Subject: Cordless robotic pool cleaner, 100,000 a year

We make pool pumps, skimmers and filter housings, and our dealers want a cordless robotic pool cleaner to sell beside them. It should clean the floor, walls and waterline of private pools up to 150 square metres and 3 m deep, for 3 hours on a charge. We plan 100,000 a year on our own assembly lines.

One person lifts it out by one handle, often still full of water. That handle must take 150 N with the robot level or hanging nose up. Dry mass may be 9 kg at most. It has to fit a shelf space of 500 x 420 x 240 mm.

At full suction we want at least 16,000 litres an hour through the filter, which should stop grains of 0.2 mm, with a finer insert for dust. It must hold 2.5 litres of debris with that insert in place. Owners empty it without tools, and renew the scrubbing surfaces without taking the machine apart.

It lives in chlorinated or salt water and dries in full sun. Protection is IP68 at 3 m. The rating plate will read 14.4 V and 50 W average, because it shares the charger of our other cordless products: 16.8 V, 2.6 A, with a two-pin plug for an M12 panel socket.

Factory cost should stay under 180 euros, cells included. Tooling can be spread over three years.

We have machining, sheet metal work, plastics and rubber moulding and a toolroom in house. Established suppliers cover castings, forgings, extrusions, tube work, textiles, electronics, motors and battery cells, and we can print prototypes.

Please send us a layout and your reasons for it.

# The design

**What the wall and the charge demand**

Three hours at 50 W is 150 Wh. Sixteen 18650 cells of 3.6 V and 2.6 Ah would hold just that when new, and give only 142 Wh of it. With 3.5 Ah they hold 16 x 3.6 x 3.5 = 202 Wh and give 191, which leaves room for ageing. Four in series suit the given charger, so the pack is four by four.

On a wall, grip has to carry the robot's weight in water. I put that at 4.8 N, an estimate to be weighed. The pump can supply the pressing force if it blows out through the roof: 5 litres a second through a 68 mm outlet leaves at 1.4 m/s and pushes back with 7 N. A rear outlet would only push the robot along. Holding 4.8 N with 7 N still needs a friction coefficient of 0.69, so low weight in water matters more than motor power.

**A flooded hull round one dry box**

A sealed hull is the obvious layout, but half the permitted envelope is 25 litres. That would need 25 kg to sink, against a limit of 9. So the hull floods round a dry box of 200 x 141 mm; the panel and ranging boards get small welded rooms of their own. The box holds the battery, two boards, both drive motors and the pump motor. Separate housings for each motor would add joints and wet cables.

Three shafts leave the box, each through a double-lip seal with a ball bearing on its dry side. At 3 m the water presses on the cover with 0.2 x 0.141 m x 29.4 kPa = 830 N, which helps the gasket. Its 3 mm cord lies in a 2.4 mm groove, a squeeze of one fifth, under sixteen screws. Two foam floats high in the hull lift about 1.6 N and keep it upright as it sinks.

**Tracks, with one motor a side**

Four bare wheels 310 mm apart would let the belly ground on a ridge of about 8 degrees, and the rear pair would need its own drive. A track drives the rear wheel and keeps moving tread under the belly. The cost target settles it: one bought gearmotor serves two wheels and two brush halves.

Each gearmotor gives 0.6 N m at 150 rpm. A 14-tooth pinion in a 63-tooth ring inside the front wheel makes that 2.7 N m before losses, at 33 rpm, or 0.2 m/s. I allow 0.3 N m for each brush half, which is 2 x 0.3 x 2.14 = 1.3 N m at the wheels. Climbing adds 2.4 N x 0.06 m = 0.14 N m. About half the rating remains for losses and grit.

There is no tensioner. The wheels are 1.5 mm larger in radius than the moulded loop and stretch it by 9.4 mm. Wheels turn on HDPE bushes, which run wet and cost less than sealed bearings.

**Brushes that turn with the wheels**

The brushes sit at both ends, low enough to reach into the corner between floor and wall. Their axes lie 42.4 mm from the wheel axes. Two gears meshing directly would turn the brush backwards and work against the tracks. A 30-tooth gear on the wheel, a 16-tooth idler and a 14-tooth brush gear turn it the right way, 2.14 times as fast as the wheel.

Bonded bristles would wear out with the roller. Instead, two silicone mats button round each core and can be changed with the roller in place. Their fins reach 2.5 mm below the stretched tracks and bend on the floor.

**From the floor slot to the roof**

Water enters a 155 x 22 mm slot at about 1.5 m/s, fast enough to carry sand, and rises through a spout with a non-return flap. The basket's walls carry 180 micron cloth, and a frame with fleece drops inside for dust. A bag would be cheaper but would collapse across the outlet and be messy to empty. Round the basket there is 8.5 mm of room behind, 11 mm at the sides and 14.5 mm ahead, so all four walls filter.

A 70 mm propeller sits directly on the pump motor's shaft. Against 0.05 bar, 5 litres a second is 25 W of water power. The motor gives 0.13 N m at 2,600 rpm, or 35 W, so pump and duct must reach 71 percent. The motor's 8 W of heat leaves through a mount of cast stainless 316 in the stream, since a plastic roof would hold it in. Painted aluminium would be cheaper, but from one scratch salt water would eat through it to the lithium cells. Steel conducts less: at about 1 degree per watt, the motor's face runs some 10 degrees above the water.

A small jet on the left shifts the robot along the waterline. A second one would allow both directions, but costs another motor, propeller and duct.

**Lifting it out full**

150 N is the robot plus about 7 litres of water. Two floor flaps, shut by suction, drop open to drain it. The handle is part of the upper frame: three ribs under the bar stand in a separate grip, whose cross walls key into notches so that both bend together. A metal bar would be stiffer, but adds a part and corrosion. Braces lead the load to the front screws.

**Materials and tools at this volume**

At 100,000 a year nearly everything is moulded, with draft on the deep walls and slides only where a feature on the side needs one.

- ASA for the chassis and skins in the sun, ABS for most inner ducts.
- Flame-retardant PBT with 30 percent glass for the box, which must stay flat at its gasket.
- Acetal gears, TPU tracks, PP basket with a TPE lip moulded on its foot, silicone gasket and mats.
- Nickel-plated steel plates, stamped, to join the cells.
- Stainless 316 for screws, pins and the pump mount.

Motors, cells, bearings, seals, sockets and the relief valve are bought.

**Wiring, building and service**

Four jacketed 4 mm leads serve the panel, ranging sensor, jet and charging socket. Each has a keyed plug on the box's cover, so outer units can be changed without opening it.

The box is closed and leak-tested first. Brushes and their gears go into the chassis, then the box, jet, idlers, pinions and wheels. The tracks are wound on and the side covers fitted. Filter well, impeller, pump duct and floats follow from above, then basket, nose, frame, lid and deck. In use the lid opens 102 degrees, past centre, and the basket lifts straight out.

**Check against the brief**

- Envelope: met, within 444 x 381 x 219 mm over the unbent fins, against 500 x 420 x 240.
- Mass: to be weighed. I estimate 8.2 kg, close under the limit of 9.
- Walls and waterline: missed by my estimate, for want of grip; the first weak spot below says what must change.
- Pool area: to be tested, with climbing and navigation. 0.268 m across the brushes x 0.2 m/s x 3 h is 580 square metres; a pool of 15 x 10 m, 3 m deep, has 150 of floor and 150 of wall, so that is nearly two passes.
- Three hours, 50 W average: to be tested. At a full 50 W the 142 usable Wh of 2.6 Ah cells would last only 2.8 hours. I estimate an average of 47 W, which would just give three, with no reserve for ageing cells. The cells therefore have 3.5 Ah, at a higher price: 142 x 3.5 / 2.6 = 191 Wh, and the 153 Wh left when they have aged to 80 percent still last three hours at 50 W. The 47 W count a quarter of the time on walls, at 75 W against 38 on the floor. Half the time there would average 56 W, so the controls must keep it under 32 percent. Charging 14 Ah at 2.6 A takes 5.4 hours, and a little more for the last part.
- Flow: missed by my estimate, for want of guide vanes. The design point is 18,000 litres an hour. Even 16,000 against 0.05 bar takes 22 of the motor's 35 W, or 63 percent, which is a lot to ask of a plain propeller. The vanes have to be worked out and tried behind the propeller, and a stronger motor chosen if the test shows that they fall short. On the floor the pump runs at four fifths of its speed to save charge. From the design point that would be 14,400, but it is less than 0.8 x 16,000 = 12,800 as long as full suction falls short of 16,000.
- Debris: met, but narrowly, against 2.5 litres: 230 x 91 x 134 mm inside the fleece and 0.2 litres under the lid, less 0.3 for spout and finger wells, make about 2.7 litres, and 2.6 if the flap is to swing freely.
- Filter fineness: to be tested with sand. The cloth stops 180 microns. Catches that pierced the basket's wall would let coarser grit past through gaps of 0.3 mm and more, so the lid's barbs snap into blind grooves. These are 1.4 mm deep in a wall of 2.2 mm, which leaves 0.8 mm closed; lifters in the mould's core form them. A hard foot on the intake could be held off by the basket's rim, which seats at the same time. The foot therefore has a soft lip that hangs in the intake's mouth. It is 0.5 mm larger all round than the mouth, against 0.3 mm of play, and the water presses it outward. The insert is to be tried with dust; the 0.3 mm gap between its frame and the lid needs a soft edge if dust gets past.
- IP68 at 3 m: to be tested, on every box and on both welded board rooms.
- Handle, 150 N both ways: to be tested. I expect about 20 MPa and 11.5 mm of give, which will feel springy.
- Emptying without tools: met; both lids unsnap and the basket lifts out by hand. Changing mats in place: to be tested with owners.
- Charger and socket: met; 4 x 4.2 V is 16.8 V, and the two-pin M12 socket carries 5 A against 2.6.
- Sun and pool water: to be tested.
- Cost and volume: not costed. Parts, assembly and tools over 300,000 robots must be priced against 180 euros before release, and line times worked out for 100,000 a year. Shared drive motors, plain bushes, fixed track centres and a single jet serve it.

Weak spots, all still open:

- Wall grip is thin on slippery tile, and I estimate that bending the fins takes 5 N of the pump's thrust off the tracks. That leaves 2 N to hold 4.8 N, and only 0.5 N if the pump moves no more than 16,000 litres an hour, so softer fins and larger floats must be worked out and tried on wet tile.
- The fins pass the floor only about a fifth faster than the tracks, so scrubbing is gentle. If algae survive it in trials, the brush gears need a higher ratio.
- The jet pushes one way only. Please tell us if that will do; otherwise a second must be added.
- The stretched track clears its arches by 0.5 mm. Wheel play and moulding tolerances can use that up, so frame and fascia must be cut wider there.
- The gears run unsealed in gritty water. A wear run with sand must show whether the gear covers need seals.

The softer fins, the larger floats, the wider arches and the pump's guide vanes are not in the model that follows. Wall grip, pump flow, track clearance and the missing costing hold up its release.

design.py (build123d, millimetres) builds the pieces and their assembly, and ends with product, the parts list, where each made piece names the folder of its shop programs. Its other words: bodies: what moves as one, the first standing still; joins: how the copies of a body hold; joints: a tree, each at 0 in the pose drawn; stops: copies that meet at the end of a range; couples: gears, screws, belts and cables; rolls: how it runs on the floor; cables: drawn only; order: each copy with the way it comes from, and how far; show: about six seconds of the product at work; along: threaded on before the wire is fixed; bends: pressed aside as the other moves; in_place: wound, tied or threaded where it sits; limbs: a latch, tab or flap that bends as part of its piece; yearly: how many are made in a year; spec: the ratings, loads, sizes and flows of such a product; drives: what moves each axis. Part 1 of 4:

FILE: design.py
"""Cordless tracked pool cleaner. The nose points to -y and the robot's left to +x; heights count from the tracks' underside, lengths from midway between the wheels."""

import math
from functools import cache
from itertools import accumulate

from build123d import *


# Moulding
WALL, THICK, THIN, RIB = 2.5, 3, 2, 1.5
DRAFT, DEEP_DRAFT = 1, 0.6
GAP = 0.3
SIDES = (1, -1)  # left, right
ENDS = (-1, 1)  # nose, tail
CORNERS = [(side, end) for end in ENDS for side in SIDES]

# Thread-forming screws: diameter: (pilot, pilot in stiff plastics, clearance hole, boss)
SCREWS = {2.2: (1.7, 1.9, 2.5, 4.6), 2.9: (2.3, 2.5, 3.2, 6), 3.5: (2.7, 3, 3.9, 7.2), 4.2: (3.3, 3.6, 4.6, 8.6), 5.5: (4.3, 4.7, 6, 12)}
PILOT, STIFF_PILOT, CLEAR, BOSS = ({d: row[k] for d, row in SCREWS.items()} for k in range(4))

# Tracks and wheels
AXLE_Y, AXLE_Z = 155, 60
TRACK_X, TRACK_WIDTH = 153.5, 36
BELT_IN, BELT_OUT, TREAD_R, TREAD_BEVEL = 55, 57.5, 60, 3
TREAD_PAIRS = 50
BELT_TEETH, WHEEL_TEETH, BELT_TOOTH = 110, 40, 3.5
BELT_STRETCH = 1.5  # the track is drawn as moulded; the wheels' oversize stretches it by 9.4 mm, to 19 N a run
WHEEL_X, WHEEL_WIDTH, WHEEL_R = 154, 26.7, BELT_IN + BELT_STRETCH
WEB_Z, HUB_D, HUB_END = 10.2, 35, 22
SPLINES, SPLINE_ROOT, SPLINE_TIP, SPLINE_WIDTH, SPLINE_GRIP = 12, 16.3, 17.3, 4, 0.03
STUB_D, STUB_END, STUB_RIBS, BUSH_D, BUSH_FLANGE_D = 24, 176.3, 3, 28.3, 41

# Gears
MODULE, BACKLASH, FACE_WIDTH, SHIFT = 1.5, 0.3, 8, 0.3
RING_TEETH, PINION_TEETH, SUN_TEETH, IDLER_TEETH, BRUSH_TEETH = 63, 14, 30, 16, 14
GEAR_X, GEAR_COVER_X, JOURNAL_D, JOURNAL_PLAY, HEX_FLATS, IDLER_PIN = 142, 150.5, 13, 0.25, 10.5, 8
GEAR_BUSH_D, PINION_HUB_D, PINION_PLAY, TOOTH_LEAD = 17, 12.4, 0.2, 1
SUN_TIP = MODULE * (SUN_TEETH / 2 + 1)  # it passes the drive pinion and the gear cover on its way in
MOTOR_Y = -AXLE_Y + MODULE * (RING_TEETH - PINION_TEETH) / 2

# Brushes
BRUSH_Y, BRUSH_Z, BRUSH_R = 186, 31, 35
SLEEVE_R, CORE_R, BRUSH_IN, BRUSH_OUT = 20, 17.6, 4.5, 134
FIN_ROWS, FIN_THICK = 12, 1.6
FIN_SPANS = [(5, 28), (34, 44.5), (53, 77), (85.5, 96), (99.5, 109.5), (114.5, 133.5)]
LOCK_SPANS, LOCK_STEM = [FIN_SPANS[1], FIN_SPANS[3]], 2.8  # a mat's first row has only its two locking tabs
SPLIT_ROWS, SPLIT_SPANS = (1, 2, 4, 5), [*FIN_SPANS[:-1], (114.5, 122.5), (126.5, 133.5)]  # near the tabs the outermost fins are slit
BRUSH_BANDS, BAND_RIBS, BAND_R = [(46, 51.5), (78.5, 84)], 36, 21.8
MAT_ARC, LAP_ARC = (-10, 169), (160, 195)  # degrees from a mat's tabs
FIN_ANGLE = {-1: 258, 1: 276}  # of the locking row, at the nose and at the tail
SUPPORT_WIDTH, SUPPORT_HUB, BRUSH_PIN_D, BRUSH_PIN_LENGTH, BRUSH_PIN_SEAT, SLEEVE_GRIP = 4, (13, 16), 8, 40, 7.9, 0.4
BRUSH_REACH = math.hypot(BRUSH_Y - AXLE_Y, BRUSH_Z - AXLE_Z)
BRUSH_WAY = math.degrees(math.atan2(BRUSH_Z - AXLE_Z, BRUSH_Y - AXLE_Y))
SUN_IDLER, IDLER_BRUSH = MODULE * (SUN_TEETH + IDLER_TEETH) / 2, MODULE * (IDLER_TEETH + BRUSH_TEETH) / 2
IDLER_WAY = BRUSH_WAY + math.degrees(math.acos((SUN_IDLER**2 + BRUSH_REACH**2 - IDLER_BRUSH**2) / (2 * SUN_IDLER * BRUSH_REACH)))
IDLER_Y, IDLER_Z = AXLE_Y + SUN_IDLER * math.cos(math.radians(IDLER_WAY)), AXLE_Z + SUN_IDLER * math.sin(math.radians(IDLER_WAY))
GEAR_COVER_SCREWS = [(IDLER_Y, IDLER_Z), (AXLE_Y - 10, AXLE_Z + 36), (AXLE_Y - 10, AXLE_Z - 36)]

# Chassis
HOOD_R, NOSE_R, HOOD_X, SIDE_X = 54.5, 21, 152.5, 139
MOUTH_X, MOUTH_Z, MOUTH_ROUND = 136, 69.5, 1.2
KEEL_Z, FLOOR_Z, HULL_Y, ARCH_Z = 13.5, 16.5, 144.2, 100
POST_Z, TOWER_Z, TOWER_WIDTH = 126, 113, 17
TOWERS = [(side * x, y) for x, y in ((122, -80), (126, -2)) for side in SIDES]
ARCH_Y = 159
FRAME_POSTS = TOWERS + [(side * 96, ARCH_Y) for side in SIDES]
FASCIA_POSTS = [(side * 128, -ARCH_Y) for side in SIDES]
PORT_POSTS = [(side * 16, ARCH_Y) for side in SIDES]
SUPPORT_POSTS = [(side * 10, 135) for side in SIDES]
INTAKE_Y, INTAKE = 56, (155, 22)
DRAINS, DRAIN_D, DRAIN_THICK, DRAIN_HOLE, DRAIN_SPIGOT = [(side * 62, 102) for side in SIDES], 48, 1.5, 6, (6.2, 1.3)
HULL_DRAINS = [(side * 120, y) for y in (-132, -42) for side in SIDES]
FLOOR_POSTS = DRAINS + [(x, end * y) for x, y in SUPPORT_POSTS for end in ENDS]
CLIP_X, CLIPS = -144, (-40, 50, 130)  # forks for the charging lead
UPSTAND = (6, 160)  # a low wall behind the gap over each track
BAY_RIBS, FLOOR_RIBS = (-76, -8, 20, 64, 101), (36, 72)
HOOD_RIDGE, HOOD_VENT, HOOD_VENTS, TOWER_VENT_X = 71, (18, 5), (22, 66, 110), 132.8  # air leaves hoods and towers at their highest places, into the hull
STRIP_Y, STRIP_TIP, STRIP_THICK = -60.5, -4, 0.8
STRIP_X, STRIP_WIDTH = 106, 52  # a blade on each side leaves the lane to the intake open, and draws the water through it

# Side covers
COVER_X, COVER_R, COVER_FACE_R = 190, 52.5, 46.5
BADGE_Y, BADGE, BADGE_RING, BADGE_DEPTH = -132.7, (98, 48), 2.2, 3
BADGE_HOOKS, BADGE_CATCH = [(BADGE_Y + along, across) for along in (-21, 13) for across in (-17, 17)], 5.4
JET_Y, JET_PORT, RECESS_DEPTH, LOUVRES, LOUVRE_PITCH, LOUVRE_DEPTH = -42.7, (48, 43), 15, 4, 9.3, 4
RECESS_ROWS = [(120, 47, -0.2, 8), (80, 45.6, 5, 22), (*JET_PORT, RECESS_DEPTH, 45)]  # length, height, depth and slope of the funnel's rounded ramps
COVER_POST_Y, COVER_POST_X, COVER_SLIDE = 48, 164, 2
BADGE_POST_Y, BADGE_POST_X = -89.5, 172

# Crown of deck and lid
CROWN_Z, CROWN_Y, CROWN_R = 214.2, -10, 725
CAMBER, CAMBER_Y, CAMBER_R, CAMBER_X = 16.7, 40, 1150, 138
SEAM_Y, SEAM_GAP, SEAM_LEAN = 12.7, 0.9, 15

# Upper frame, from the nose round the left side to the tail: foot (x, y), waist (x, y), shoulder (x, y, z) and its radius
FRAME_FOOT_Z, FRAME_WAIST_Z, FRAME_WALL = 85, 155, 3.4
FRAME_ROWS = [
    ((0, -240), (0, -232), (0, -226, 197.5), 8),
    ((90, -240), (86, -232), (82, -226, 195), 8),
    ((148, -234), (139, -227), (133, -221, 191.5), 10),
    ((167, -210), (157, -206), (149, -202, 190), 11),
    ((171, -175), (160.5, -175), (152, -175, 193), 12),
    ((172.5, -120), (162.3, -120), (155.5, -120, 197), 13),
    ((173, -50), (162.5, -50), (156.5, -50, 197.5), 13),
    ((173, 20), (162.5, 20), (157, 20, 194.5), 13),
    ((172, 85), (162, 85), (157, 85, 189), 12),
    ((168, 130), (159.5, 128), (156, 126, 185.5), 9.5),
    ((164, 161), (155.6, 155.5), (152, 152, 184), 5),
    ((156, 182), (147, 173.5), (143, 168, 185), 3.5),
    ((137, 193.5), (130, 184), (127, 177.5, 187), 4),
    ((100, 197), (96, 189), (94, 180.5, 189.5), 4),
    ((50, 199.5), (48, 191.3), (47, 182, 192), 4),
    ((0, 200), (0, 192), (0, 182.5, 192.5), 4),
]
SCOOP = {8: 0.75, 9: 0, 10: 0.3}  # rows whose shoulder is pared flat, and what is left of its round
# Its opening: x, y, width of the ledge
OPENING = [(0, -156, 0.6), (55, -155.6, 0.6), (94, -153.8, 0.6), (112, -148, 0.6), (121, -135, 0.6), (125.3, -117, 1.5), (131, -83, 5), (136, -38, 5), (138.5, 13, 5), (137.3, 69, 5), (133.5, 122, 4), (130.5, 145, 3), (124, 159, 4), (110, 167, 5), (85, 171, 5), (42, 173.5, 5), (0, 174, 5)]
HANDLE_Z, HANDLE_R, LEDGE_DROP = 205, 2250, 3.2
SKIRT_Z, SKIRT_STEP, BRIM, BRIM_LEAN = 125, (102, 1.4), (-126.7, 128), 40
VENTS = [(101, -172, 0), (137.2, -82, 90), (142.8, 31, 90), (132.2, 152, 90)]
GRIP_Y, GRIP_Z, GRIP, GRIP_SCREWS, GRIP_BOSS = -168, 190, (222, 21, 5), (-70, 70), (8, 4.5)
HANDLE_RIBS, HANDLE_RIB_PITCH = 3, 6.5
GRIP_KEYS, KEY_PLAY = [(side * x, 0) for x in (55, 82, 97) for side in SIDES], 0.15  # cross walls in notches of the ribs make bar and grip one beam
BRACE_X, BRACE_Y, BRACE_Z, GUSSET_X = 128.5, (-164, -76), 180, (124, 164)  # ribs from the handle's ends to the front screw wells, and from these to the skirt

# Fascia, from the middle to the left side: foot (x, y), crease (x, y), top (x, y, z)
FASCIA_FOOT_Z, FASCIA_CREASE_Z = 90, 155.5
FASCIA_ROWS = [
    ((0, -191.5), (0, -198), (0, -174, 198)),
    ((55, -191), (55, -197.7), (52, -173.8, 197.5)),
    ((100, -188), (102, -195.7), (98, -172, 195.5)),
    ((127, -183), (128.5, -189.5), (126, -170.5, 191.5)),
    ((146, -174), (146.5, -177.5), (142.5, -164.5, 187)),
    ((154, -157), (155, -160), (148, -151, 186)),
    ((157, -130), (157.5, -132), (150, -126, 187)),
    ((158.5, -100), (159, -100), (151, -100, 187.5)),
    ((130, -65), (130, -65), (122, -68, 191.5)),
    ((0, -55), (0, -55), (0, -58, 191.5)),
]
HAND_Z, HAND_X, HAND_LEAN = 157.5, 89.5, 34
SENSOR_Z, BEZEL_Y, BEZEL_Z, BEZEL = 128, -192.5, 129.5, (117, 37)
DISH, DISH_DEPTH, EYE_D, EYE_X, SENSOR_POD, SENSOR_DEPTH = (64, 25), 5, 7, 4.5, (58, 24), 16
SENSOR_BOARD, SENSOR_BOARD_HOLES, SENSOR_WIRES, SENSOR_POSTS = (51, 17), [(-21, 0), (21, 0)], (0, -4.8), 1.8
LENS_Z, LENS_THICK, LENS_APERTURE, LENS_R = -5.8, 1.4, 5, 3
ELECTRODES, ELECTRODE, ELECTRODE_SEAT, ELECTRODE_Z = [(side * 10.5, 5.3) for side in SIDES], (1.8, 14), 6, -9.6  # they tell water from air
POD_WALL, WELD_BEAD = 2.5, 0.4  # of the two dry rooms
BEZEL_POSTS, BEZEL_POST_Y = (-48, 48), -182
LINER_POSTS, LINER_POST_Z = [(side * 84, -166) for side in SIDES], 149
# Handle liner: z, half width at the mouth and at the back, y of the back in the middle and at the corners
LINER_ROWS = [(152, 85.5, 85.5, -208, -207.5), (164.3, 94, 94, -171, -169.5), (166.5, 95.5, 97, -151, -147.5), (173, 100, 104, -135, -129), (184, 107, 115, -126.5, -117), (197, 112, 126, -124, -112)]
LINER_TOP = 195.3

# Deck, panels and lid
DECK_FRONT = (-126, 124, -114)  # y in the middle; x and y at the corner
PANEL = [(61.5, SEAM_Y), (45.3, -80), (40.5, -120)]
PUMP_Y, GRILLE_D, GRILLE_BORE, GRILLE_FOOT, SLATS, SLAT_PITCH = -34, 87, 68, 196, 7, 9
BUTTON_Y, BUTTON_D, BUTTON_RING_D, BUTTON_SEAT, BUTTON_TRAVEL, PANEL_TILT = -99, 17, 25, 20.5, 1.2, 7
LIGHT_BAR, LIGHT_BAR_Y, LIGHT_BAR_DEPTH = (78.5, 4.8), -17, 1.6
BAR_LAMPS = [(x, -15.7) for x in (-13, 0, 13)]  # they shine through the panel's closed wall
POD, POD_Y, POD_DEPTH, POD_POSTS, PANEL_BOARD_Z, PANEL_BOARD_POSTS = (56, 38), -1.5, 18, (-34, 34), -13.5, (-20, 20)
PANEL_BOARD, PANEL_BOARD_HOLES, PANEL_WIRES = (49, 31), [(x, -POD_Y) for x in PANEL_BOARD_POSTS], (0, -7.5)
SWITCH_HEIGHT, SWITCH_GAP, BOOT_SEAT, BOOT_WEB, BOOT_PAD = 3.5, 0.5, -7, 0.6, 1.5
BOOT_FOOT = PANEL_BOARD_Z + SWITCH_HEIGHT + SWITCH_GAP
DECK_POSTS, DECK_POST_Z = [(side * x, y) for x, y in ((48, 2), (38, -70)) for side in SIDES], 197
KNUCKLE = (31, 6)
POCKET_Y, POCKET_X, POCKET_Z, TRIM_Y = (65, 136), (59.5, 65.5), 186, 90
TRIM_POSTS = [(side * 47, 79) for side in SIDES]
HINGE_X, HINGE_Y, HINGE_Z, HINGE_PIN, HINGE_PIN_SEAT = 69, -10, 204.5, (3, 12), 2.98
ARM_THICK, ARM_RADII, ARM_LEG, ARM_FOOT_Z, ARM_SCREWS = 4.4, (24.5, 31.5), 7, 198, (30, 58)
LID_OPEN, STOP_REACH, STOP_WAY = 102, 18, -8  # the lid rests past centre, with its arms against two pins
ARM_LEAN = LID_OPEN - 90 - STOP_WAY + math.degrees(math.asin((ARM_LEG + HINGE_PIN[0]) / 2 / STOP_REACH))
STOP_Y, STOP_Z = HINGE_Y + STOP_REACH * math.cos(math.radians(STOP_WAY)), HINGE_Z + STOP_REACH * math.sin(math.radians(STOP_WAY))
CATCH_Y, CATCH_Z, CATCH_SCREWS = 154, 185, (-6, 6)

# Sealed box
BOX, BOX_WALL, BOX_Y, BOX_Z, FLANGE_Z, JOINT_Z, DOME_Z = (200, 141), 3.5, -73, 26, 114, 119.4, 133
BOX_FEET = [(side * 84, y) for y in (-125, -22) for side in SIDES]
BOX_SCREWS = [(side * x, BOX_Y + y) for x, y in ((21, -79.5), (63, -79.5), (104.5, -75), (109, -11), (109, 33), (104.5, 75), (63, 79.5), (21, 79.5)) for side in SIDES]
BOX_RIBS = [(x, BOX_Y + BOX[1] / 2, 90) for x in (-84, -42, 0, 42, 84)] + [(side * BOX[0] / 2, y, 90 - 90 * side) for y in (-66, -20) for side in SIDES]
LEAD, GROMMET, PORT_RING = 4, (7, 5), (12, 1.5)  # jacketed cables in the water; the seat of their grommets; the O-rings under sockets and valve
CORD, GROOVE = 3, (3.8, 2.4)
MOTOR_X, TURRET_Z, TURRET_D, COLLAR, COLLAR_D = 95.5, 145, 56, 11, 43.2
MOTOR_CIRCLE, MOTOR_PILOT = 28, 20  # face of 36 and 42 mm motors: four M3 on a 28 circle
SHAFT_D, SHAFT_FLAT, SHAFT_LENGTH, FLAT_LENGTH = 8, 7, 38, 13
CAP_CIRCLE, CAP_FLANGE, CAP_RING = 48, 3.6, (38, 2)
SEAT_D, SEAT_WIDTH, SEAT_GRIP, SEAT_LEAD = 16, 5, 0.03, 0.5  # bearing 688 and lip seal 8 x 16 x 5
SOCKETS = {"side jet": (80, -108), "charger": (-80, -108), "ranging": (80, -86), "panel": (-80, -86)}  # each keyed for its own plug
VALVE = (-69, -63)
COVER_PORTS = [*SOCKETS.values(), VALVE]
PORT_THREAD, SOCKET_HEIGHT, SOCKET_THREAD, PLUG = (12, 10), 9, (8, 6), (10, 20)  # M12 x 1.5 in the cover; M8 x 1 for the plugs
MOUNT_SPIGOT, MOUNT_FLOOR, MOUNT_GATE = (34, 33), 6, 27.6  # the spigot: diameter, across the flat
MAIN_BOARD, MAIN_BOARD_Y, MAIN_BOARD_Z, BOARD_THICK, BOARD_CORNER = (124, 66), -102, 121, 1.6, 2
MAIN_BOARD_HOLES = [(side * 57, end * 28) for side, end in CORNERS]
MAIN_PLUGS = {"battery": (-47, 18), "pump": (-32, 18), "left drive": (-38, -26), "right drive": (38, -26), "side jet": (-55, -3), "ranging": (-55, -16), "charger": (55, -1.5), "panel": (55, -15)}
PACK_PLUGS = {"cells": (-24, 4), "main board": (24, 4), "taps": (-22, -12.5), "thermistor": (17, -13)}
PACK_BOARD, PACK_BOARD_AT, PACK_BOARD_HOLES = (62, 36), (58, -27, 39), [(-27, 14), (27, -14)]
CELL_D, CELL_LENGTH, CELL_PITCH, PACK_Y, CELL_Z = 18.4, 65, 20.2, -78, 37  # 18650 cells
CELL_SHOULDER, CELL_RING = 63.8, (8, 18.2)
PACK_POST_X, PACK_EARS, PACK_LIP, BUS_WIDTH, BUS_THICK = 88, [(-70.7, 25.5), (50.5, 25.5), (10.1, -25.5)], 1.5, 31, 0.3
# Flooded, the robot weighs 4.8 N under water; the floats keep it upright as it sinks
FLOAT_X, FLOAT_Y, FLOAT, FLOAT_PEGS = 100, -48, (36, 44, 58), [(-9, -10), (-9, 10)]

# Water way
WELL, WELL_Y, WELL_Z = (272, 134), 78.5, 172
GUIDE_X, GUIDE_Y, GUIDE_Z = 100, 30, (41, 62)
WELL_POSTS = [(side * (WELL[0] / 2 - 12), WELL_Y + end * (WELL[1] / 2 - 12)) for side, end in CORNERS]
TROUGH_R, TROUGH_Z, TROUGH_FLARE = 54.5, 134, 32
DUCT_POSTS = [(side * x, y) for x, y in ((94, 2), (31, -84.5)) for side in SIDES]
DUCT_BORE, DUCT_TOP, IMPELLER_D = 72, 204, 70
BASKET, BASKET_Y, BASKET_Z = (245, 106), 81.5, 28  # the filtered water has 8.5 of room behind it, 11 beside and below it, and 14.5 ahead
SPOUT_Z, MESH_THICK, FLEECE_THICK = 62, 0.5, 1.5
INTAKE_TOP, MOUTH_DEPTH = BASKET_Z - 1.5, 4.5  # the basket hangs by its rim, and a lip on its foot seals in the intake's mouth
JET_BORE, JET_PROP_D, JET_MOTOR_X, JET_PROP_X, JET_END, JET_POSTS, JET_FLANGE_X = 40, 38, 138, 146, 172, [(JET_Y, AXLE_Z + way * 30) for way in SIDES], 149
SOCKET_Z, PORT_WIDTH, PORT_TOP, PORT_Y, PORT_BACK = 118, 46, 136, 194, 186


# Features that mouldings share

def slope(degrees):
    return math.tan(math.radians(degrees))


def polar(radius, degrees, x=0, y=0):
    return x + radius * math.cos(math.radians(degrees)), y + radius * math.sin(math.radians(degrees))


class Post(BasePartObject):
    """A drafted round along z, d across at its tip."""

    def __init__(self, d, root, tip, draft=DRAFT, mode=Mode.ADD):
        height = abs(tip - root)
        base = Plane((0, 0, root), (1, 0, 0), (0, 0, tip - root))
        super().__init__(Solid.make_cone(d / 2 + height * slope(draft), d / 2, height, base) if draft else Solid.make_cylinder(d / 2, height, base), mode=mode)


class Bore(BasePartObject):
    """A straight hole along z."""

    def __init__(self, d, start, end, mode=Mode.SUBTRACT):
        super().__init__(Solid.make_cylinder(d / 2, abs(end - start), Plane.XY.offset(min(start, end))), mode=mode)


class Cored(Post):
    """A hole along z that narrows from its mouth, as its core pin does."""

    def __init__(self, d, mouth, end, mode=Mode.SUBTRACT):
        super().__init__(d - 2 * abs(end - mouth) * slope(DEEP_DRAFT), mouth, end, DEEP_DRAFT, mode)


def oblong(width, height, radius, z=0, x=0, y=0):
    """A rounded rectangle, or a slot if the radius is half its height."""
    outline = Face.make_rect(width, height)
    if radius >= height / 2:
        r, end = height / 2, (width - height) / 2
        outline = Face(Wire([edge for s in SIDES for edge in (Edge.make_line((-s * end, -s * r), (s * end, -s * r)), Edge.make_three_point_arc((s * end, -s * r), (s * (end + r), 0), (s * end, s * r)))]))
    elif radius:
        outline = outline.fillet_2d(radius, outline.vertices())
    return Pos(x, y, z) * outline


def blend(*faces, ruled=True):
    """A loft through the faces; its flat sides become true planes."""
    body = Solid.make_loft([face.outer_wire() for face in faces], ruled)
    flat = lambda face: ruled and face.geom_type == GeomType.BSPLINE and len(face.edges()) == 4 and face.is_planar
    return Solid(Shell([Face(Wire.make_polygon([edge @ 0 for edge in face.outer_wire().order_edges()])) if flat(face) else face for face in body.faces()])).fix()


class Pad(BasePartObject):
    """A drafted block along z, with its size and corner radius given at the root."""

    def __init__(self, width, height, radius, root, tip, draft=DRAFT, mode=Mode.ADD):
        less = abs(tip - root) * slope(draft)
        corner = max(radius - less, 0.2) if radius else 0
        super().__init__(blend(oblong(width, height, radius, root), oblong(width - 2 * less, height - 2 * less, corner, tip)), mode=mode)


def turned(points):
    """A solid of revolution about z through (radius, z) points."""
    return Solid.revolve(Face(Wire.make_polygon([(r, 0, z) for r, z in points])), 360, Axis.Z)


def weld_bead(size, radius, foot, tip):
    """A ridge on z = 0 along the middle of a dry room's wall, so wide at its foot and at its tip."""
    ring = lambda way: blend(*[oblong(size[0] + way * width, size[1] + way * width, radius + way * width / 2, z) for width, z in ((foot, 0), (tip, WELD_BEAD))])
    return ring(1) - ring(-1)


def across(points, x0, x1):
    """A (y, z) polygon, drawn out along x."""
    return Solid.extrude(Face(Wire.make_polygon([(x0, y, z) for y, z in points])), (x1 - x0, 0, 0))


def mirrored(points):
    """The whole of an outline from its half on the positive side."""
    return [*points, *[(-u, v) for u, v in reversed(points) if u]]


def seat(at, way, x_dir=None):
    """A place whose z points the given way."""
    return Location(Plane(origin=at, x_dir=x_dir, z_dir=way))


def flank(side, x=0, y=0, z=0, angle=0):
    """A place on the left or right side whose z points outward, turned by an angle from +y toward +z."""
    return seat((side * x, y, z), (side, 0, 0), (0, *polar(1, angle)))


def on_flanks(points, sides=SIDES):
    return Locations(*[flank(side, 0, y, z) for side in sides for y, z in points])


def on_nose(points):
    """Places whose z is the product's y."""
    return Locations(*[seat((x, 0, z), (0, 1, 0), (1, 0, 0)) for x, z in points])


# Sculpted skins: half outlines from the nose round the left side to the tail

def spacing(points):
    return [0, *accumulate(math.dist(a[:2], b[:2]) for a, b in zip(points, points[1:]))]


def inset(points, by, drop=0):
    """The outline moved inward in plan and lowered."""
    points, moved = [Vector(*p) for p in points], []
    for k, point in enumerate(points):
        if 0 < k < len(points) - 1:
            before, after = point - points[k - 1], points[k + 1] - point
            along = before / before.length**2 + after / after.length**2
        else:
            along = Vector(-1 if k else 1, 0)
        step = by[k] if isinstance(by, list) else by
        moved.append(tuple(point + Vector(-along.Y, along.X).normalized() * step - Vector(0, 0, drop)))
    return moved


def rail(points, steps):
    return Edge.make_spline([Vector(*p) for p in points], [(1, 0, 0), (-1, 0, 0)], parameters=steps, scale=False)


def skin(bands, capped=False):
    """A solid from bands of rails, ruled between two and smooth through more. It closes on itself, or by a flat cap at each end."""
    faces = [Face.make_surface_from_curves(*band) if len(band) == 2 else Shell.make_loft([Wire([e]) for e in band]).face() for band in bands]
    faces += [face.mirror(Plane.YZ) for face in faces]
    if capped:
        faces += [Face(Wire([edge, edge.mirror(Plane.YZ)])) for edge in (bands[0][0], bands[-1][-1])]
    return Solid(Shell(faces)).fix()


def chain(*rails):
    return [list(pair) for pair in zip(rails, rails[1:])]


def crown_z(x, y):
    t = x / CAMBER_X
    return CROWN_Z - (y - CROWN_Y) ** 2 / (2 * CROWN_R) - (CAMBER - (y - CAMBER_Y) ** 2 / (2 * CAMBER_R)) * (0.65 * t**2 + 0.35 * t**4)


@cache
def under_crown(depth=0):
    """All that lies so deep under the crown, or deeper."""
    rows = [[(x, y, crown_z(x, y) - depth) for x in range(-175, 176, 25)] for y in range(-175, 226, 40)]
    return Solid.extrude(Face.make_surface_from_array_of_points(rows, tol=0.01, max_deg=5), (0, 0, -90))


def opening_rail(by=0, drop=0, z=None):
    """The edge of the frame's opening: on the crown, and rising to the handle at the nose."""
    edge = [(x, y, max(crown_z(x, y) - GAP, HANDLE_Z - x**2 / (2 * HANDLE_R) if y < -100 else 0)) for x, y, _ in OPENING]
    return rail([(x, y, height if z is None else z) for x, y, height in inset(edge, by, drop)], spacing(edge))


def frame_bands(depth):
    """Skirt, shoulder and top of the upper frame, so deep under its outside."""
    steps = spacing([row[1] for row in FRAME_ROWS])
    foot = inset([(*row[0], FRAME_FOOT_Z) for row in FRAME_ROWS], depth)
    waist = inset([(*row[1], FRAME_WAIST_Z) for row in FRAME_ROWS], depth)
    corner = inset([row[2] for row in FRAME_ROWS], depth * 0.85, depth)
    radii = [row[3] - 0.7 * depth for row in FRAME_ROWS]
    top = [Vector(x, y, z + 0.13 * r) for (x, y, z), r in zip(inset(corner, radii), radii)]
    start = [Vector(c) + (Vector(w) - Vector(c)).normalized() * r for c, w, r in zip(corner, waist, radii)]
    crest = [(a + b) / 2 + (Vector(c) - (a + b) / 2) * SCOOP.get(k, 1) for k, (a, c, b) in enumerate(zip(start, corner, top))]
    shoulder = [rail([a * (1 - t) ** 2 + c * 2 * t * (1 - t) + b * t**2 for a, c, b in zip(start, crest, top)], steps) for t in (0, 0.25, 0.5, 0.75, 1)]
    return [*chain(rail(foot, steps), rail(waist, steps), shoulder[0]), shoulder]


def brim(back=0):
    """All that lies ahead of the frame's slanted front edge."""
    y, z = BRIM[0] + back, BRIM[1]
    return across([(y, 60), (y, z), (y - 100 * slope(BRIM_LEAN), z + 100), (-280, z + 100), (-280, 60)], -220, 220)


def track_room():
    """The room that hoods and tracks take under the frame's and the fascia's lower edges. The arch over the rear wheel ends in a step."""
    clear, (step, rise) = TREAD_R + 2, SKIRT_STEP
    with BuildPart() as room:
        with BuildSketch(Plane.YZ):
            with Locations((0, AXLE_Z)):
                SlotCenterToCenter(2 * AXLE_Y, 2 * (HOOD_R + GAP))
        extrude(amount=200, both=True)
        with BuildSketch(Plane.YZ.offset(HOOD_X + GAP)):
            with BuildLine():
                arches = [(-112, SKIRT_Z), (step, SKIRT_Z + rise)]
                for end, arch in zip(ENDS, arches):
                    low, high = (end * (AXLE_Y + clear), AXLE_Z), polar(clear, 90 - 4 * end, end * AXLE_Y, AXLE_Z)
                    Polyline((0, 40), (low[0], 40), low)
                    RadiusArc(low, high, -end * clear)
                    RadiusArc(high, arch, -end * 360)
                Polyline(arches[0], (step - 0.3, SKIRT_Z), arches[1])
            make_face()
        side = extrude(amount=40, dir=(1, 0, 0))
        mirror(side, Plane.YZ)
    return room.part


def fascia_rails(depth):
    steps = spacing([row[1] for row in FASCIA_ROWS])
    foot = inset([(*row[0], FASCIA_FOOT_Z) for row in FASCIA_ROWS], depth)
    crease = inset([(*row[1], FASCIA_CREASE_Z) for row in FASCIA_ROWS], depth * 1.03, depth * 0.2)
    top = inset([row[2] for row in FASCIA_ROWS], depth * 1.15)
    above = [tuple(Vector(c) + (Vector(t) - Vector(c)) * (210 - c[2]) / (t[2] - c[2])) for c, t in zip(crease, top)]
    return [rail(points, steps) for points in (foot, crease, top, above)]


@cache
def behind_fascia(depth):
    foot, crease, _, above = fascia_rails(depth)
    return skin(chain(foot, crease, above), capped=True)


def lid_outline(by, z0=170, z1=220):
    """The opening, less a gap, as an upright prism."""
    return skin([[opening_rail(by, z=z0), opening_rail(by, z=z1)]], capped=True)


def beyond_seam(way, gap=SEAM_GAP / 2):
    """What lies ahead of (-1) or behind (1) the seam, which leans so that the lid swings clear."""
    y = SEAM_Y + way * gap
    return across([(y + 1.2, 160), (y + 1.2, CROWN_Z - 1.5 - 1.2 / slope(SEAM_LEAN)), (y - 1.2, CROWN_Z - 1.5 + 1.2 / slope(SEAM_LEAN)), (y - 1.2, 230), (way * 220, 230), (way * 220, 160)], -180, 180)


PANEL_PLACE = Pos(0, BUTTON_Y, crown_z(0, BUTTON_Y)) * Rot(PANEL_TILT, 0, 0)


# Upper frame, fascia and handle

def frame_shell():
    outer, inner = frame_bands(0), frame_bands(FRAME_WALL)
    ledge = [width for _, _, width in OPENING]
    rim = [opening_rail(0), opening_rail(0.1, LEDGE_DROP), opening_rail(ledge, LEDGE_DROP), opening_rail(ledge, LEDGE_DROP + WALL), opening_rail(-WALL, LEDGE_DROP + WALL), opening_rail(-WALL - 0.1, FRAME_WALL + 0.3)]
    return skin([*outer, *chain(outer[-1][-1], *rim, inner[-1][-1]), *inner, [inner[0][0], outer[0][0]]])


def under_frame():
    """All that lies under the middle of the frame's wall and of its ledge."""
    bands, ledge, drop = frame_bands(FRAME_WALL / 2), [width + 3 for _, _, width in OPENING], LEDGE_DROP + WALL / 2
    rim = [opening_rail(-WALL / 2, FRAME_WALL / 2), opening_rail(-WALL / 2, drop), opening_rail(ledge, drop), opening_rail([width + 2 for width in ledge], z=POST_Z - 10)]
    return skin([*bands, *chain(bands[-1][-1], *rim)], capped=True)


def port_notch(grow=0, draft=0):
    """The charge port's outline, drawn through the tail."""
    faces = []
    for y in (175, 215):
        more = grow - (y - PORT_BACK) * slope(draft)
        with BuildSketch(Plane.XZ.offset(-y)) as outline:
            Polygon(*mirrored([(PORT_WIDTH / 2 + 3 + more, 70), (PORT_WIDTH / 2 + more, PORT_TOP + more)]), align=None)
            fillet(outline.vertices().group_by(Axis.Y)[-1], 6 + more)
        faces.append(outline.sketch.face())
    return blend(*faces)


def ledge_z(x, y):
    """Height of the pad round one of the frame's screw wells."""
    return round(crown_z(abs(x) + 9, y + math.copysign(9, y)) - LEDGE_DROP - 1)


def frame_ribs():
    """Ribs and bosses that stand on the grip's floor, and the braces under the shoulders."""
    boss_d, boss_top = GRIP_BOSS[0], GRIP_Z + GRIP_BOSS[1]
    with BuildPart() as ribs:
        with Locations((0, GRIP_Y)):
            with GridLocations(0, HANDLE_RIB_PITCH, 1, HANDLE_RIBS):
                Pad(GRIP[0] - 10, THIN, 0, HANDLE_Z, GRIP_Z + THIN, DEEP_DRAFT)
            with Locations(*GRIP_KEYS):
                Pad(WALL + 2 * KEY_PLAY, GRIP[1], 0, GRIP_Z + THIN, GRIP_Z + GRIP[2] + KEY_PLAY, mode=Mode.SUBTRACT)
            with Locations(*[(x, 0) for x in GRIP_SCREWS]):
                Post(boss_d + 2 * GAP, GRIP_Z, boss_top, mode=Mode.SUBTRACT)
                Post(BOSS[2.2], HANDLE_Z, boss_top)
        with Locations(*[(side * BRACE_X, sum(BRACE_Y) / 2) for side in SIDES]):
            Pad(WALL, BRACE_Y[1] - BRACE_Y[0], 0, HANDLE_Z, BRACE_Z, DEEP_DRAFT)
        with Locations(*[(side * sum(GUSSET_X) / 2, BRACE_Y[1]) for side in SIDES]):
            Pad(GUSSET_X[1] - GUSSET_X[0], THIN, 0, HANDLE_Z, BRACE_Z, DEEP_DRAFT)
        add(under_frame(), mode=Mode.INTERSECT)
    return ribs.part


@cache
def make_upper_frame():
    with BuildPart() as bosses:  # screw wells under deck and lid
        for x, y in FRAME_POSTS:
            top, tail = ledge_z(x, y), y == ARCH_Y
            with Locations((x, y + 4) if tail else (x + math.copysign(5, x), y)):
                Pad(*((19, 12) if tail else (13, 19)), 1, top - WALL, top)
            with Locations((x, y)):
                Post(13, top, POST_Z, DEEP_DRAFT)
    with BuildPart() as holes:
        with Locations(*FRAME_POSTS):
            Post(9, 205, POST_Z + THICK, DEEP_DRAFT)
            Bore(CLEAR[4.2], POST_Z, POST_Z + THICK, Mode.ADD)
        with Locations(*[(x, GRIP_Y) for x in GRIP_SCREWS]):
            Cored(PILOT[2.2], GRIP_Z + GRIP_BOSS[1], GRIP_Z + 10, Mode.ADD)
        with Locations(*[Pos(side * x, y) * Rot(0, 0, turn) for x, y, turn in VENTS for side in SIDES]):
            Pad(4.4, 1.6, 0, 210, 180, 0)
    with BuildPart() as frame:
        add(frame_shell())
        add(brim(), mode=Mode.SUBTRACT)
        fillet(frame.faces().filter_by(GeomType.PLANE).sort_by(Axis.Z)[-1].edges().sort_by(Axis.Z)[-2:], 1)
        add([track_room(), port_notch(GAP)], mode=Mode.SUBTRACT)
        add(bosses.part)
        add(frame_ribs())
        add(holes.part, mode=Mode.SUBTRACT)
    return frame.part


def hand_opening():
    with BuildPart() as opening:
        with BuildSketch(Plane.XZ.offset(150)) as outline:
            Polygon(*mirrored([(HAND_X - 0.4, HAND_Z + 0.8), (HAND_X - 0.4 + 50 * slope(HAND_LEAN), HAND_Z + 50.8)]), align=None)
            fillet(outline.vertices().group_by(Axis.Y)[0], 8)
        extrude(amount=60, dir=(0, -1, 0), taper=-DRAFT)
    return opening.part


def sensor_recess(wall=0):
    """The bevelled recess round the sensor bezel; with a wall, its back."""
    faces = []
    for y, low, high, foot, head in ((-199, 97, 152.5, 77, 61.8), (BEZEL_Y, 110.7, 148.3, 58.9, 58.8), (BEZEL_Y + THIN + wall, 110.75, 148.25, 58.85, 58.75)):
        with BuildSketch(Plane.XZ.offset(-y)) as outline:
            Polygon(*mirrored([(foot + wall, low - wall), (head + wall, high + wall)]), align=None)
            fillet(outline.vertices(), 4 + wall)
        faces.append(outline.sketch.face())
    return blend(*faces)


def slotted_tab(x, y_root, y_screw, z, width, slot):
    """A shelf along y with a slot for an upright screw, open toward its tip."""
    tip = y_screw + math.copysign(6, y_screw - y_root)
    with BuildPart() as tab:
        with on_nose([(x, z + THICK / 2)]):
            Pad(width, THICK + 0.3, 0, y_root, tip, 0.5)
        with BuildSketch(Plane.XY.offset(z - 2)):
            with Locations((x, y_screw)):
                Circle(slot / 2)
            Polygon((x - slot / 2, y_screw), (x + slot / 2, y_screw), (x + slot / 2 + 0.1, tip), (x - slot / 2 - 0.1, tip), align=None)
        extrude(amount=8, dir=(0, 0, 1), mode=Mode.SUBTRACT)
    return tab.part


@cache
def make_fascia():
    outer, inner = fascia_rails(0)[:3], fascia_rails(WALL)[:3]
    tabs = [slotted_tab(x, -196, y, POST_Z, 16, CLEAR[4.2]) for x, y in FASCIA_POSTS] + [slotted_tab(x, -199, y, LINER_POST_Z - THICK, 11, CLEAR[3.5]) for x, y in LINER_POSTS]
    with BuildPart() as fascia:
        add(skin(chain(*outer, *inner[::-1], outer[0])))
        add(brim(9), mode=Mode.INTERSECT)
        add([part & behind_fascia(1) for part in (sensor_recess(WALL), *tabs)])
        add([sensor_recess(), hand_opening(), track_room()], mode=Mode.SUBTRACT)
        with on_nose([(0, SENSOR_Z)]):
            Pad(DISH[0] + 7, DISH[1] + 6, 8, BEZEL_Y, BEZEL_Y + 6, 0, Mode.SUBTRACT)
        with on_nose([(x, SENSOR_Z) for x in BEZEL_POSTS]):  # cups for the bezel's bosses
            Post(BOSS[2.9] + 4.6, BEZEL_Y + THIN, BEZEL_POST_Y + THIN)
            Post(BOSS[2.9] + 0.4, BEZEL_Y, BEZEL_POST_Y, mode=Mode.SUBTRACT)
            Bore(CLEAR[2.9], BEZEL_POST_Y, BEZEL_POST_Y + THIN)
    return fascia.part


def liner_room(wall=0):
    """The hollow that the fingers reach through; with a wall, the liner's outside."""
    faces = []
    for z, mouth, back, middle, corner in LINER_ROWS:
        with BuildSketch(Plane.XY.offset(z - wall * 0.85)) as outline:
            with BuildLine():
                x, y = back + wall * 0.65, corner + wall * 0.8
                Polyline((x, y), (mouth + wall * 0.65, -240), (-mouth - wall * 0.65, -240), (-x, y))
                ThreePointArc((-x, y), (0, middle + wall * 0.8), (x, y))
            make_face()
            fillet(outline.vertices().group_by(Axis.Y)[-1], 12 + wall * 0.6)
        faces.append(outline.sketch.face())
    return blend(*faces[:2]) + blend(*faces[1:], ruled=False)


@cache
def make_handle_liner():
    with BuildPart() as liner:
        add(liner_room(WALL))
        for x, y in LINER_POSTS:
            with Locations((x, y)):
                Post(BOSS[3.5], 168, LINER_POST_Z)
                Cored(PILOT[3.5], LINER_POST_Z, LINER_POST_Z + 13)
        add(liner_room(), mode=Mode.SUBTRACT)
        add(behind_fascia(WALL + GAP), mode=Mode.INTERSECT)
        split(bisect_by=Plane.XY.offset(LINER_TOP - 0.5), keep=Keep.BOTTOM)
    return liner.part


def make_handle_grip():
    """The rounded underside of the carrying handle; fingers have 25 of room round it."""
    length, width, height = GRIP
    with BuildPart() as grip:
        Pad(length, width, 6, height, 0, 8)
        fillet(grip.edges().group_by(Axis.Z)[0], 3.5)
        Pad(length - 2 * THIN, width - 2 * THIN, 4, height, THIN, 12, Mode.SUBTRACT)
        with Locations(*GRIP_KEYS):
            Pad(WALL, width - 1.5 * THIN, 0, THIN, height)
        with Locations(*[(x, 0) for x in GRIP_SCREWS]):
            Post(GRIP_BOSS[0], 1, GRIP_BOSS[1])
            Post(4.8, 0, 2.5, mode=Mode.SUBTRACT)
            Bore(CLEAR[2.2], 0, GRIP_BOSS[1])
    return grip.part


def pod_seam(size, depth):
    """The middle line of a dry room's rim."""
    return [v - POD_WALL - depth * slope(DRAFT) for v in size]


SENSOR_SEAM, PANEL_SEAM = pod_seam(SENSOR_POD, SENSOR_DEPTH - THIN), pod_seam(POD, POD_DEPTH - THICK)
EYES = [(side * EYE_X, 0) for side in SIDES]


def dish(wall=0):
    """The rounded hollow round the eyes; with a wall, its back."""
    return blend(*[oblong(length + spread * wall, height + spread * wall, 99, -depth - wall) for length, height, depth, spread in ((*DISH, 0, 1), (49, 21.5, 3.1, 1.4), (27, 16.5, DISH_DEPTH, 2))], ruled=False)


def make_sensor_bezel():
    """Its face lies on z = 0 and looks up; the middle between its eyes is the origin."""
    floor, back, board = -DISH_DEPTH, -DISH_DEPTH - THIN, SENSOR_POSTS + BOARD_THICK - SENSOR_DEPTH
    with BuildPart() as bezel:
        with Locations((0, BEZEL_Z - SENSOR_Z)):
            Pad(*BEZEL, 3.8, -THIN, 0, 0)
        Pad(*SENSOR_POD, 4, -THIN, -SENSOR_DEPTH)  # dry room for the ranging board
        Pad(SENSOR_POD[0] - 2 * POD_WALL, SENSOR_POD[1] - 2 * POD_WALL, 1.5, -SENSOR_DEPTH, -THIN, mode=Mode.SUBTRACT)
        with Locations((0, 0, -SENSOR_DEPTH)):  # takes the melt of the cap's bead
            add(weld_bead(SENSOR_SEAM, 2.6, 1, 0.8), mode=Mode.SUBTRACT)
        add(dish(THIN))
        add(dish(), mode=Mode.SUBTRACT)
        Pad(22, 13, 99, floor, floor + 2.2, 5)
        Pad(19, 10, 99, floor + 2.2, floor + 0.8, 5, Mode.SUBTRACT)
        with Locations(*EYES):
            Post(LENS_APERTURE + 2.6, back, board + GAP, DEEP_DRAFT)  # tubes keep the emitter's light from the receiver
            Bore(EYE_D, floor + 1, LENS_Z)
            Cored(LENS_APERTURE, board, LENS_Z)
        with Locations(*[(x, 0) for x in BEZEL_POSTS]):
            Post(BOSS[2.9], -THIN, BEZEL_Y - BEZEL_POST_Y)
            Cored(STIFF_PILOT[2.9], BEZEL_Y - BEZEL_POST_Y, -THIN)
    return bezel.part


def make_sensor_window():
    """The lens in each eye: flat toward the water, which presses it on its seat, and domed toward its diode."""
    rim, dome = EYE_D / 2 - 0.12, LENS_APERTURE / 2 - 0.2
    with BuildPart() as window:
        with BuildSketch(Plane.XZ):
            with BuildLine():
                Polyline((dome, 0), (rim, 0), (rim, LENS_THICK), (0, LENS_THICK), (0, math.sqrt(LENS_R**2 - dome**2) - LENS_R))
                TangentArc((0, math.sqrt(LENS_R**2 - dome**2) - LENS_R), (dome, 0), tangent=(1, 0))
            make_face()
        revolve(axis=Axis.Z)
    return window.part


def nipple():
    """The seat of a lead's grommet under a cap."""
    d, depth = GROMMET
    with BuildPart() as body:
        Post(d + 2 * RIB, -THIN, -THIN - depth)
        Cored(d, -THIN - depth, -THIN)
    return body.part


def make_grommet():
    """Squeezed by a fifth between its seat and the lead; the water presses it home."""
    with BuildPart() as grommet:
        Post(GROMMET[0] + 0.4, 0, -GROMMET[1], 0)
        Bore(LEAD - 0.4, 0, -GROMMET[1])
    return grommet.part


def pod_cap(size, seam, radius):
    """A cap with a lip that locates it in its dry room, and the bead that directs the ultrasonic weld."""
    lip = [v - 2 * POD_WALL - GAP for v in size]
    with BuildPart() as cap:
        Pad(size[0] - 0.5, size[1] - 0.5, radius - 0.25, 0, -THIN, 0)
        Pad(*lip, radius - POD_WALL, 0, 1, 3)
        Pad(lip[0] - 2.4, lip[1] - 2.4, radius - POD_WALL - 0.8, 1, 0, 3, Mode.SUBTRACT)
        add(weld_bead(seam, radius - 1.4, 0.7, 0.25))
    return cap.part


def make_sensor_cap():
    """Closes the ranging board's room and carries the board. It is moulded round the two electrodes."""
    with BuildPart() as cap:
        add(pod_cap(SENSOR_POD, SENSOR_SEAM, 4))
        with Locations(*SENSOR_BOARD_HOLES):
            Post(BOSS[2.2] + 0.6, -THIN, -6)
            Post(BOSS[2.2], 0, SENSOR_POSTS)
            Cored(STIFF_PILOT[2.2], SENSOR_POSTS, -4.5)
        with Locations(*ELECTRODES):
            Post(ELECTRODE[0] + 3, -THIN, -ELECTRODE_SEAT)
            Bore(ELECTRODE[0], 0, -ELECTRODE_SEAT)
        with Locations(SENSOR_WIRES):
            add(nipple())
            Bore(LEAD + GAP, -THIN, 0)
    return cap.part

# Deck, panels and lid

def panel_outline(rows, grow, z0=180, z1=220):
    """The tapered field of the centre and control panels, as an upright prism."""
    points = [(x + grow, y + grow * way) for (x, y), way in zip(rows, (1, *[0] * (len(rows) - 2), -1))]
    with BuildPart() as field:
        with BuildSketch(Plane.XY.offset(z0)) as outline:
            Polygon(*mirrored(points[::-1]), align=None)
            if rows[-1] == PANEL[-1]:
                fillet(outline.vertices().group_by(Axis.Y)[0], 3 + grow)
        extrude(amount=z1 - z0, dir=(0, 0, 1))
    return field.part


def behind_deck_front(by, lean=0):
    middle, x, y = DECK_FRONT
    radius = (x**2 + (y - middle) ** 2) / (2 * (y - middle))
    return Solid.make_cone(radius - by + 30 * slope(lean), radius - by - 20 * slope(lean), 50, Plane((0, middle + radius, 175), (1, 0, 0))) if lean else Solid.make_cylinder(radius - by, 50, Plane((0, middle + radius, 175), (1, 0, 0)))


def panel_seat(depth):
    """All that lies so deep under the control panel's tilted plane, or deeper."""
    return PANEL_PLACE * Solid.make_box(140, 80, 40, Plane((-70, -40, -40 - depth)))


@cache
def make_deck():
    recess = [(panel_outline(PANEL[:2], 0.25) - under_crown(THIN + 0.1)), (panel_outline(PANEL[1:], 0.25) - panel_seat(THICK))]
    floor = [(panel_outline(PANEL[:2], WALL) & under_crown(1)) - under_crown(2 * THIN + 0.1), (panel_outline(PANEL[1:], WALL) & under_crown(1)) - panel_seat(THICK + THIN)]
    lip = (lid_outline(2.3, LINER_TOP) & under_crown(1)) - behind_deck_front(WALL, 3)
    with BuildPart() as deck:
        add(lid_outline(0.5))
        add(under_crown(), mode=Mode.INTERSECT)
        add(under_crown(WALL), mode=Mode.SUBTRACT)
        add(beyond_seam(-1), mode=Mode.INTERSECT)
        add(lip & across([(-140, 170), (-108, 170), (-108, 220), (-140, 220)], -130, 130))
        add(behind_deck_front(0, 3), mode=Mode.INTERSECT)
        for part in floor:
            add(part & beyond_seam(-1))
        with BuildPart(mode=Mode.PRIVATE) as keepers:  # ribs at both ends of the lid's pins
            with Locations(*[(side * HINGE_X + way * (HINGE_PIN[1] / 2 + 1.3), (HINGE_Y + STOP_Y) / 2) for side, way in CORNERS]):
                Pad(RIB + 0.3, STOP_Y - HINGE_Y + 5, 0, CROWN_Z, STOP_Z - 2)
        add(keepers.part & under_crown(1))
        for part in recess:
            add(part, mode=Mode.SUBTRACT)
        for x, y in DECK_POSTS:  # screw cups under the centre panel
            with Locations((x, y)):
                Post(11, crown_z(x, y) - THICK, DECK_POST_Z)
                Post(7.2, CROWN_Z, DECK_POST_Z + WALL, mode=Mode.SUBTRACT)
                Bore(CLEAR[3.5], DECK_POST_Z, DECK_POST_Z + WALL)
        with Locations((0, PUMP_Y)):
            Bore(GRILLE_D + 1, 190, 220)
        with Locations(PANEL_PLACE * Pos(0, POD_Y)):
            Pad(POD[0] + 1, POD[1] + 1, 5.5, 0, -8, 0, Mode.SUBTRACT)
        with Locations(*[PANEL_PLACE * Pos(x, 0) for x in POD_POSTS]):
            Bore(BOSS[2.9] + 1.2, 0, -8)
        for side in SIDES:  # ribs that hold the floats down
            with Locations((side * FLOAT_X, FLOAT_Y)):
                Pad(RIB + 0.3, 30, 0, crown_z(FLOAT_X, FLOAT_Y) - 1.4, DOME_Z + FLOAT[2])
    return deck.part


@cache
def make_centre_panel():
    with BuildPart() as panel:
        add(panel_outline(PANEL[:2], 0))
        add(beyond_seam(-1), mode=Mode.INTERSECT)
        with Locations((0, SEAM_Y + 0.5)):
            Pad(KNUCKLE[0] - 1.6, KNUCKLE[1] + 1, 1, 180, 220, 0)
        add(under_crown(), mode=Mode.INTERSECT)
        add(under_crown(THIN), mode=Mode.SUBTRACT)
        with Locations((0, PUMP_Y)):
            Bore(GRILLE_D - 2.1, 200, 220)
        add((Pos(0, PUMP_Y) * Solid.make_cylinder(GRILLE_D / 2 + 0.4, 20, Plane.XY.offset(200))) - under_crown(1), mode=Mode.SUBTRACT)
        with Locations(*[(side * GRILLE_D / 2, PUMP_Y) for side in SIDES]):  # notches to prise the grille out
            Pad(3.6, 7, 0, 220, 200, 0, Mode.SUBTRACT)
    return panel.part


@cache
def make_grille():
    """Built about the pump's axis."""
    rim, bore = GRILLE_D / 2, GRILLE_BORE / 2
    crown = Pos(0, -PUMP_Y)
    with BuildPart() as grille:
        add(turned([(bore - 0.2, GRILLE_FOOT), (bore + 1.7, GRILLE_FOOT), (bore + 1.85, DUCT_TOP + 0.3), (rim - 1.6, 210.2), (rim - 1.5, 214.6), (rim - 1.7, 214.6), (bore, 205.8)]))
        add((Solid.make_cylinder(rim, 20, Plane.XY.offset(200)) - Solid.make_cylinder(rim - 1.6, 20, Plane.XY.offset(200))) - crown * under_crown(0.95))
        add(crown * under_crown(-0.1), mode=Mode.INTERSECT)
        with BuildPart(mode=Mode.PRIVATE) as slats:
            with GridLocations(0, SLAT_PITCH, 1, SLATS):
                Pad(GRILLE_D, 2.2, 0, GRILLE_FOOT, 205.6, 2)
            Pad(2, GRILLE_D, 0, GRILLE_FOOT, 203, 2)
            Bore(GRILLE_BORE + 1.5, GRILLE_FOOT, 210, Mode.INTERSECT)
        add(slats.part)
        for k in range(SLATS):
            y = (k - (SLATS - 1) / 2) * SLAT_PITCH
            length = 2 * math.sqrt(bore**2 - y**2) - 9
            crest = blend(oblong(length, 1.5, 0, 205.6, y=y), oblong(length - 6, 1.2, 0, 209, y=y))
            add(crest.fillet(4, crest.edges().filter_by(Axis.Y).group_by(Axis.Z)[-1]))
        with PolarLocations(0, 2):  # barbs that catch in the pump duct and let go when prised
            add(Solid.extrude(Face(Wire.make_polygon([(bore + 1, -4, GRILLE_FOOT), (bore + 1.6, -4, GRILLE_FOOT), (bore + 2.7, -4, GRILLE_FOOT + 2.1), (bore + 1.7, -4, GRILLE_FOOT + 3.1), (bore + 1, -4, GRILLE_FOOT + 3.1)])), (0, 8, 0)))
    return grille.part


@cache
def make_control_panel():
    """Built about the button, square to the crown there."""
    local = PANEL_PLACE.inverse()
    with BuildPart() as panel:
        add(local * ((panel_outline(PANEL[1:], -0.1) & under_crown()) - panel_seat(THICK)))
        with Locations((0, POD_Y)):  # dry room for the panel board
            Pad(*POD, 5, -THICK, -POD_DEPTH)
            Pad(POD[0] - 2 * POD_WALL, POD[1] - 2 * POD_WALL, 2.5, -POD_DEPTH, -THICK, mode=Mode.SUBTRACT)
        with Locations((0, POD_Y, -POD_DEPTH)):  # takes the melt of the cap's bead
            add(weld_bead(PANEL_SEAM, 3.6, 1, 0.8), mode=Mode.SUBTRACT)
        Post(24, -THICK, -8.6)
        Bore(BUTTON_RING_D + 0.2, 1, -1.5)
        Bore(BUTTON_SEAT, 0, -4.3)
        Post(BUTTON_SEAT - 0.2, -4.3, BOOT_SEAT, 2, Mode.SUBTRACT)
        Bore(10, BOOT_SEAT, -9)
        with Locations((0, LIGHT_BAR_Y)):
            Pad(LIGHT_BAR[0] + 0.2, LIGHT_BAR[1] + 0.2, 99, 1, -LIGHT_BAR_DEPTH, 0, Mode.SUBTRACT)
        with Locations(*[(x, 0) for x in PANEL_BOARD_POSTS]):
            Post(BOSS[2.2], -THICK, PANEL_BOARD_Z)
            Cored(STIFF_PILOT[2.2], PANEL_BOARD_Z, -THICK)
        with Locations(*[(x, 0) for x in POD_POSTS]):
            Post(BOSS[2.9], -THICK, -POD_DEPTH)
            Cored(STIFF_PILOT[2.9], -POD_DEPTH, -THICK)
    return panel.part


def make_panel_cap():
    """Closes the panel board's room."""
    with BuildPart() as cap:
        with Locations((0, POD_Y)):
            add(pod_cap(POD, PANEL_SEAM, 5))
        with Locations((PANEL_WIRES[0], POD_Y + PANEL_WIRES[1])):
            add(nipple())
            Bore(LEAD + GAP, -THIN, 0)
    return cap.part


def make_panel_clamp():
    """Two of them hold the sealed control panel in the deck."""
    with BuildPart() as clamp:
        Pad(11, 16, 2, 0, -THIN, 0)
        with GridLocations(0, 13, 1, 2):
            Pad(8, THIN, 0, 0, POD_DEPTH - THICK - THIN)
        Bore(CLEAR[2.9], 0, -THIN)
        Pad(2.2, 7, 0, 0, -0.3, 5, Mode.SUBTRACT)  # clears the gate's scar on the panel's post
    return clamp.part


def make_light_bar():
    """A diffuser in a blind pocket of the control panel; it seals nothing."""
    with BuildPart() as bar:
        Pad(*LIGHT_BAR, 99, 0, LIGHT_BAR_DEPTH - 0.2, 0)
        chamfer(bar.edges().group_by(Axis.Z)[-1], 0.3)
    return bar.part


def make_button_ring():
    rim, bore = BUTTON_RING_D / 2, BUTTON_D / 2 + 0.2
    with BuildPart() as ring:
        with BuildSketch(Plane.XZ):
            Polygon((rim, -1.5), (rim, 0), (rim - 1, 0.3), (bore, -1.4), (bore, -3.2), (9.15, -3.2), (9.2, -6.2), (10.15, -6.2), (BUTTON_SEAT / 2 - 0.03, -1.5), align=None)
        revolve(axis=Axis.Z)
    return ring.part


def make_button():
    """It trips the switch after 0.75; at the end of its travel its skirt lands on the boot's seat."""
    r, skirt, stem = BUTTON_D / 2, BOOT_SEAT + BOOT_WEB + BUTTON_TRAVEL, BOOT_FOOT + BOOT_PAD - 0.1
    with BuildPart() as button:
        with BuildSketch(Plane.XZ):
            with BuildLine():
                Polyline((r - 0.1, -1), (r, -3.25), (r + 0.5, -3.25), (r + 0.5, -4.3), (r - 0.1, -4.3), (r - 0.15, skirt), (r - 1.35, skirt), (r - 1.5, -2.2), (1.6, -2), (1.5, stem), (0, stem), (0, 0))
                TangentArc((0, 0), (r - 0.1, -1), tangent=(1, 0))
            make_face()
        revolve(axis=Axis.Z)
    return button.part


def make_button_boot():
    """Seals the button and pushes it back; the button's stem presses the switch through its floor. Three metres of water press on it with 1.3 N."""
    pad, web = BOOT_FOOT + BOOT_PAD, BOOT_SEAT + BOOT_WEB
    with BuildPart() as boot:
        with BuildSketch(Plane.XZ):
            Polygon((0, pad), (1.55, pad), (1.65, -5.9), (3, -5.9), (5, web), (8.8, web), (8.8, -6), (10.15, -6), (10.15, BOOT_SEAT), (5, BOOT_SEAT), (3, -6.6), (2.4, -6.6), (2.3, BOOT_FOOT), (0, BOOT_FOOT), align=None)
        revolve(axis=Axis.Z)
    return boot.part


def pocket(wall=0):
    """The lid's grip pocket; with a wall, its outside."""
    faces = []
    for z, half, front, back in ((POCKET_Z - wall, 53, 68.5, 114), (POCKET_Z + 6 - wall * 0.6, 58, 66.5, 125), (212, 63.5, POCKET_Y[0] - 0.5, POCKET_Y[1] + 5)):
        with BuildSketch(Plane.XY.offset(z)) as outline:
            flare = (POCKET_X[1] - POCKET_X[0]) / 2
            Polygon(*mirrored([(half - flare + wall, front - wall), (half + flare + wall, back + wall)]), align=None)
            fillet(outline.vertices(), 7 + wall)
        faces.append(outline.sketch.face())
    return blend(*faces, ruled=False)
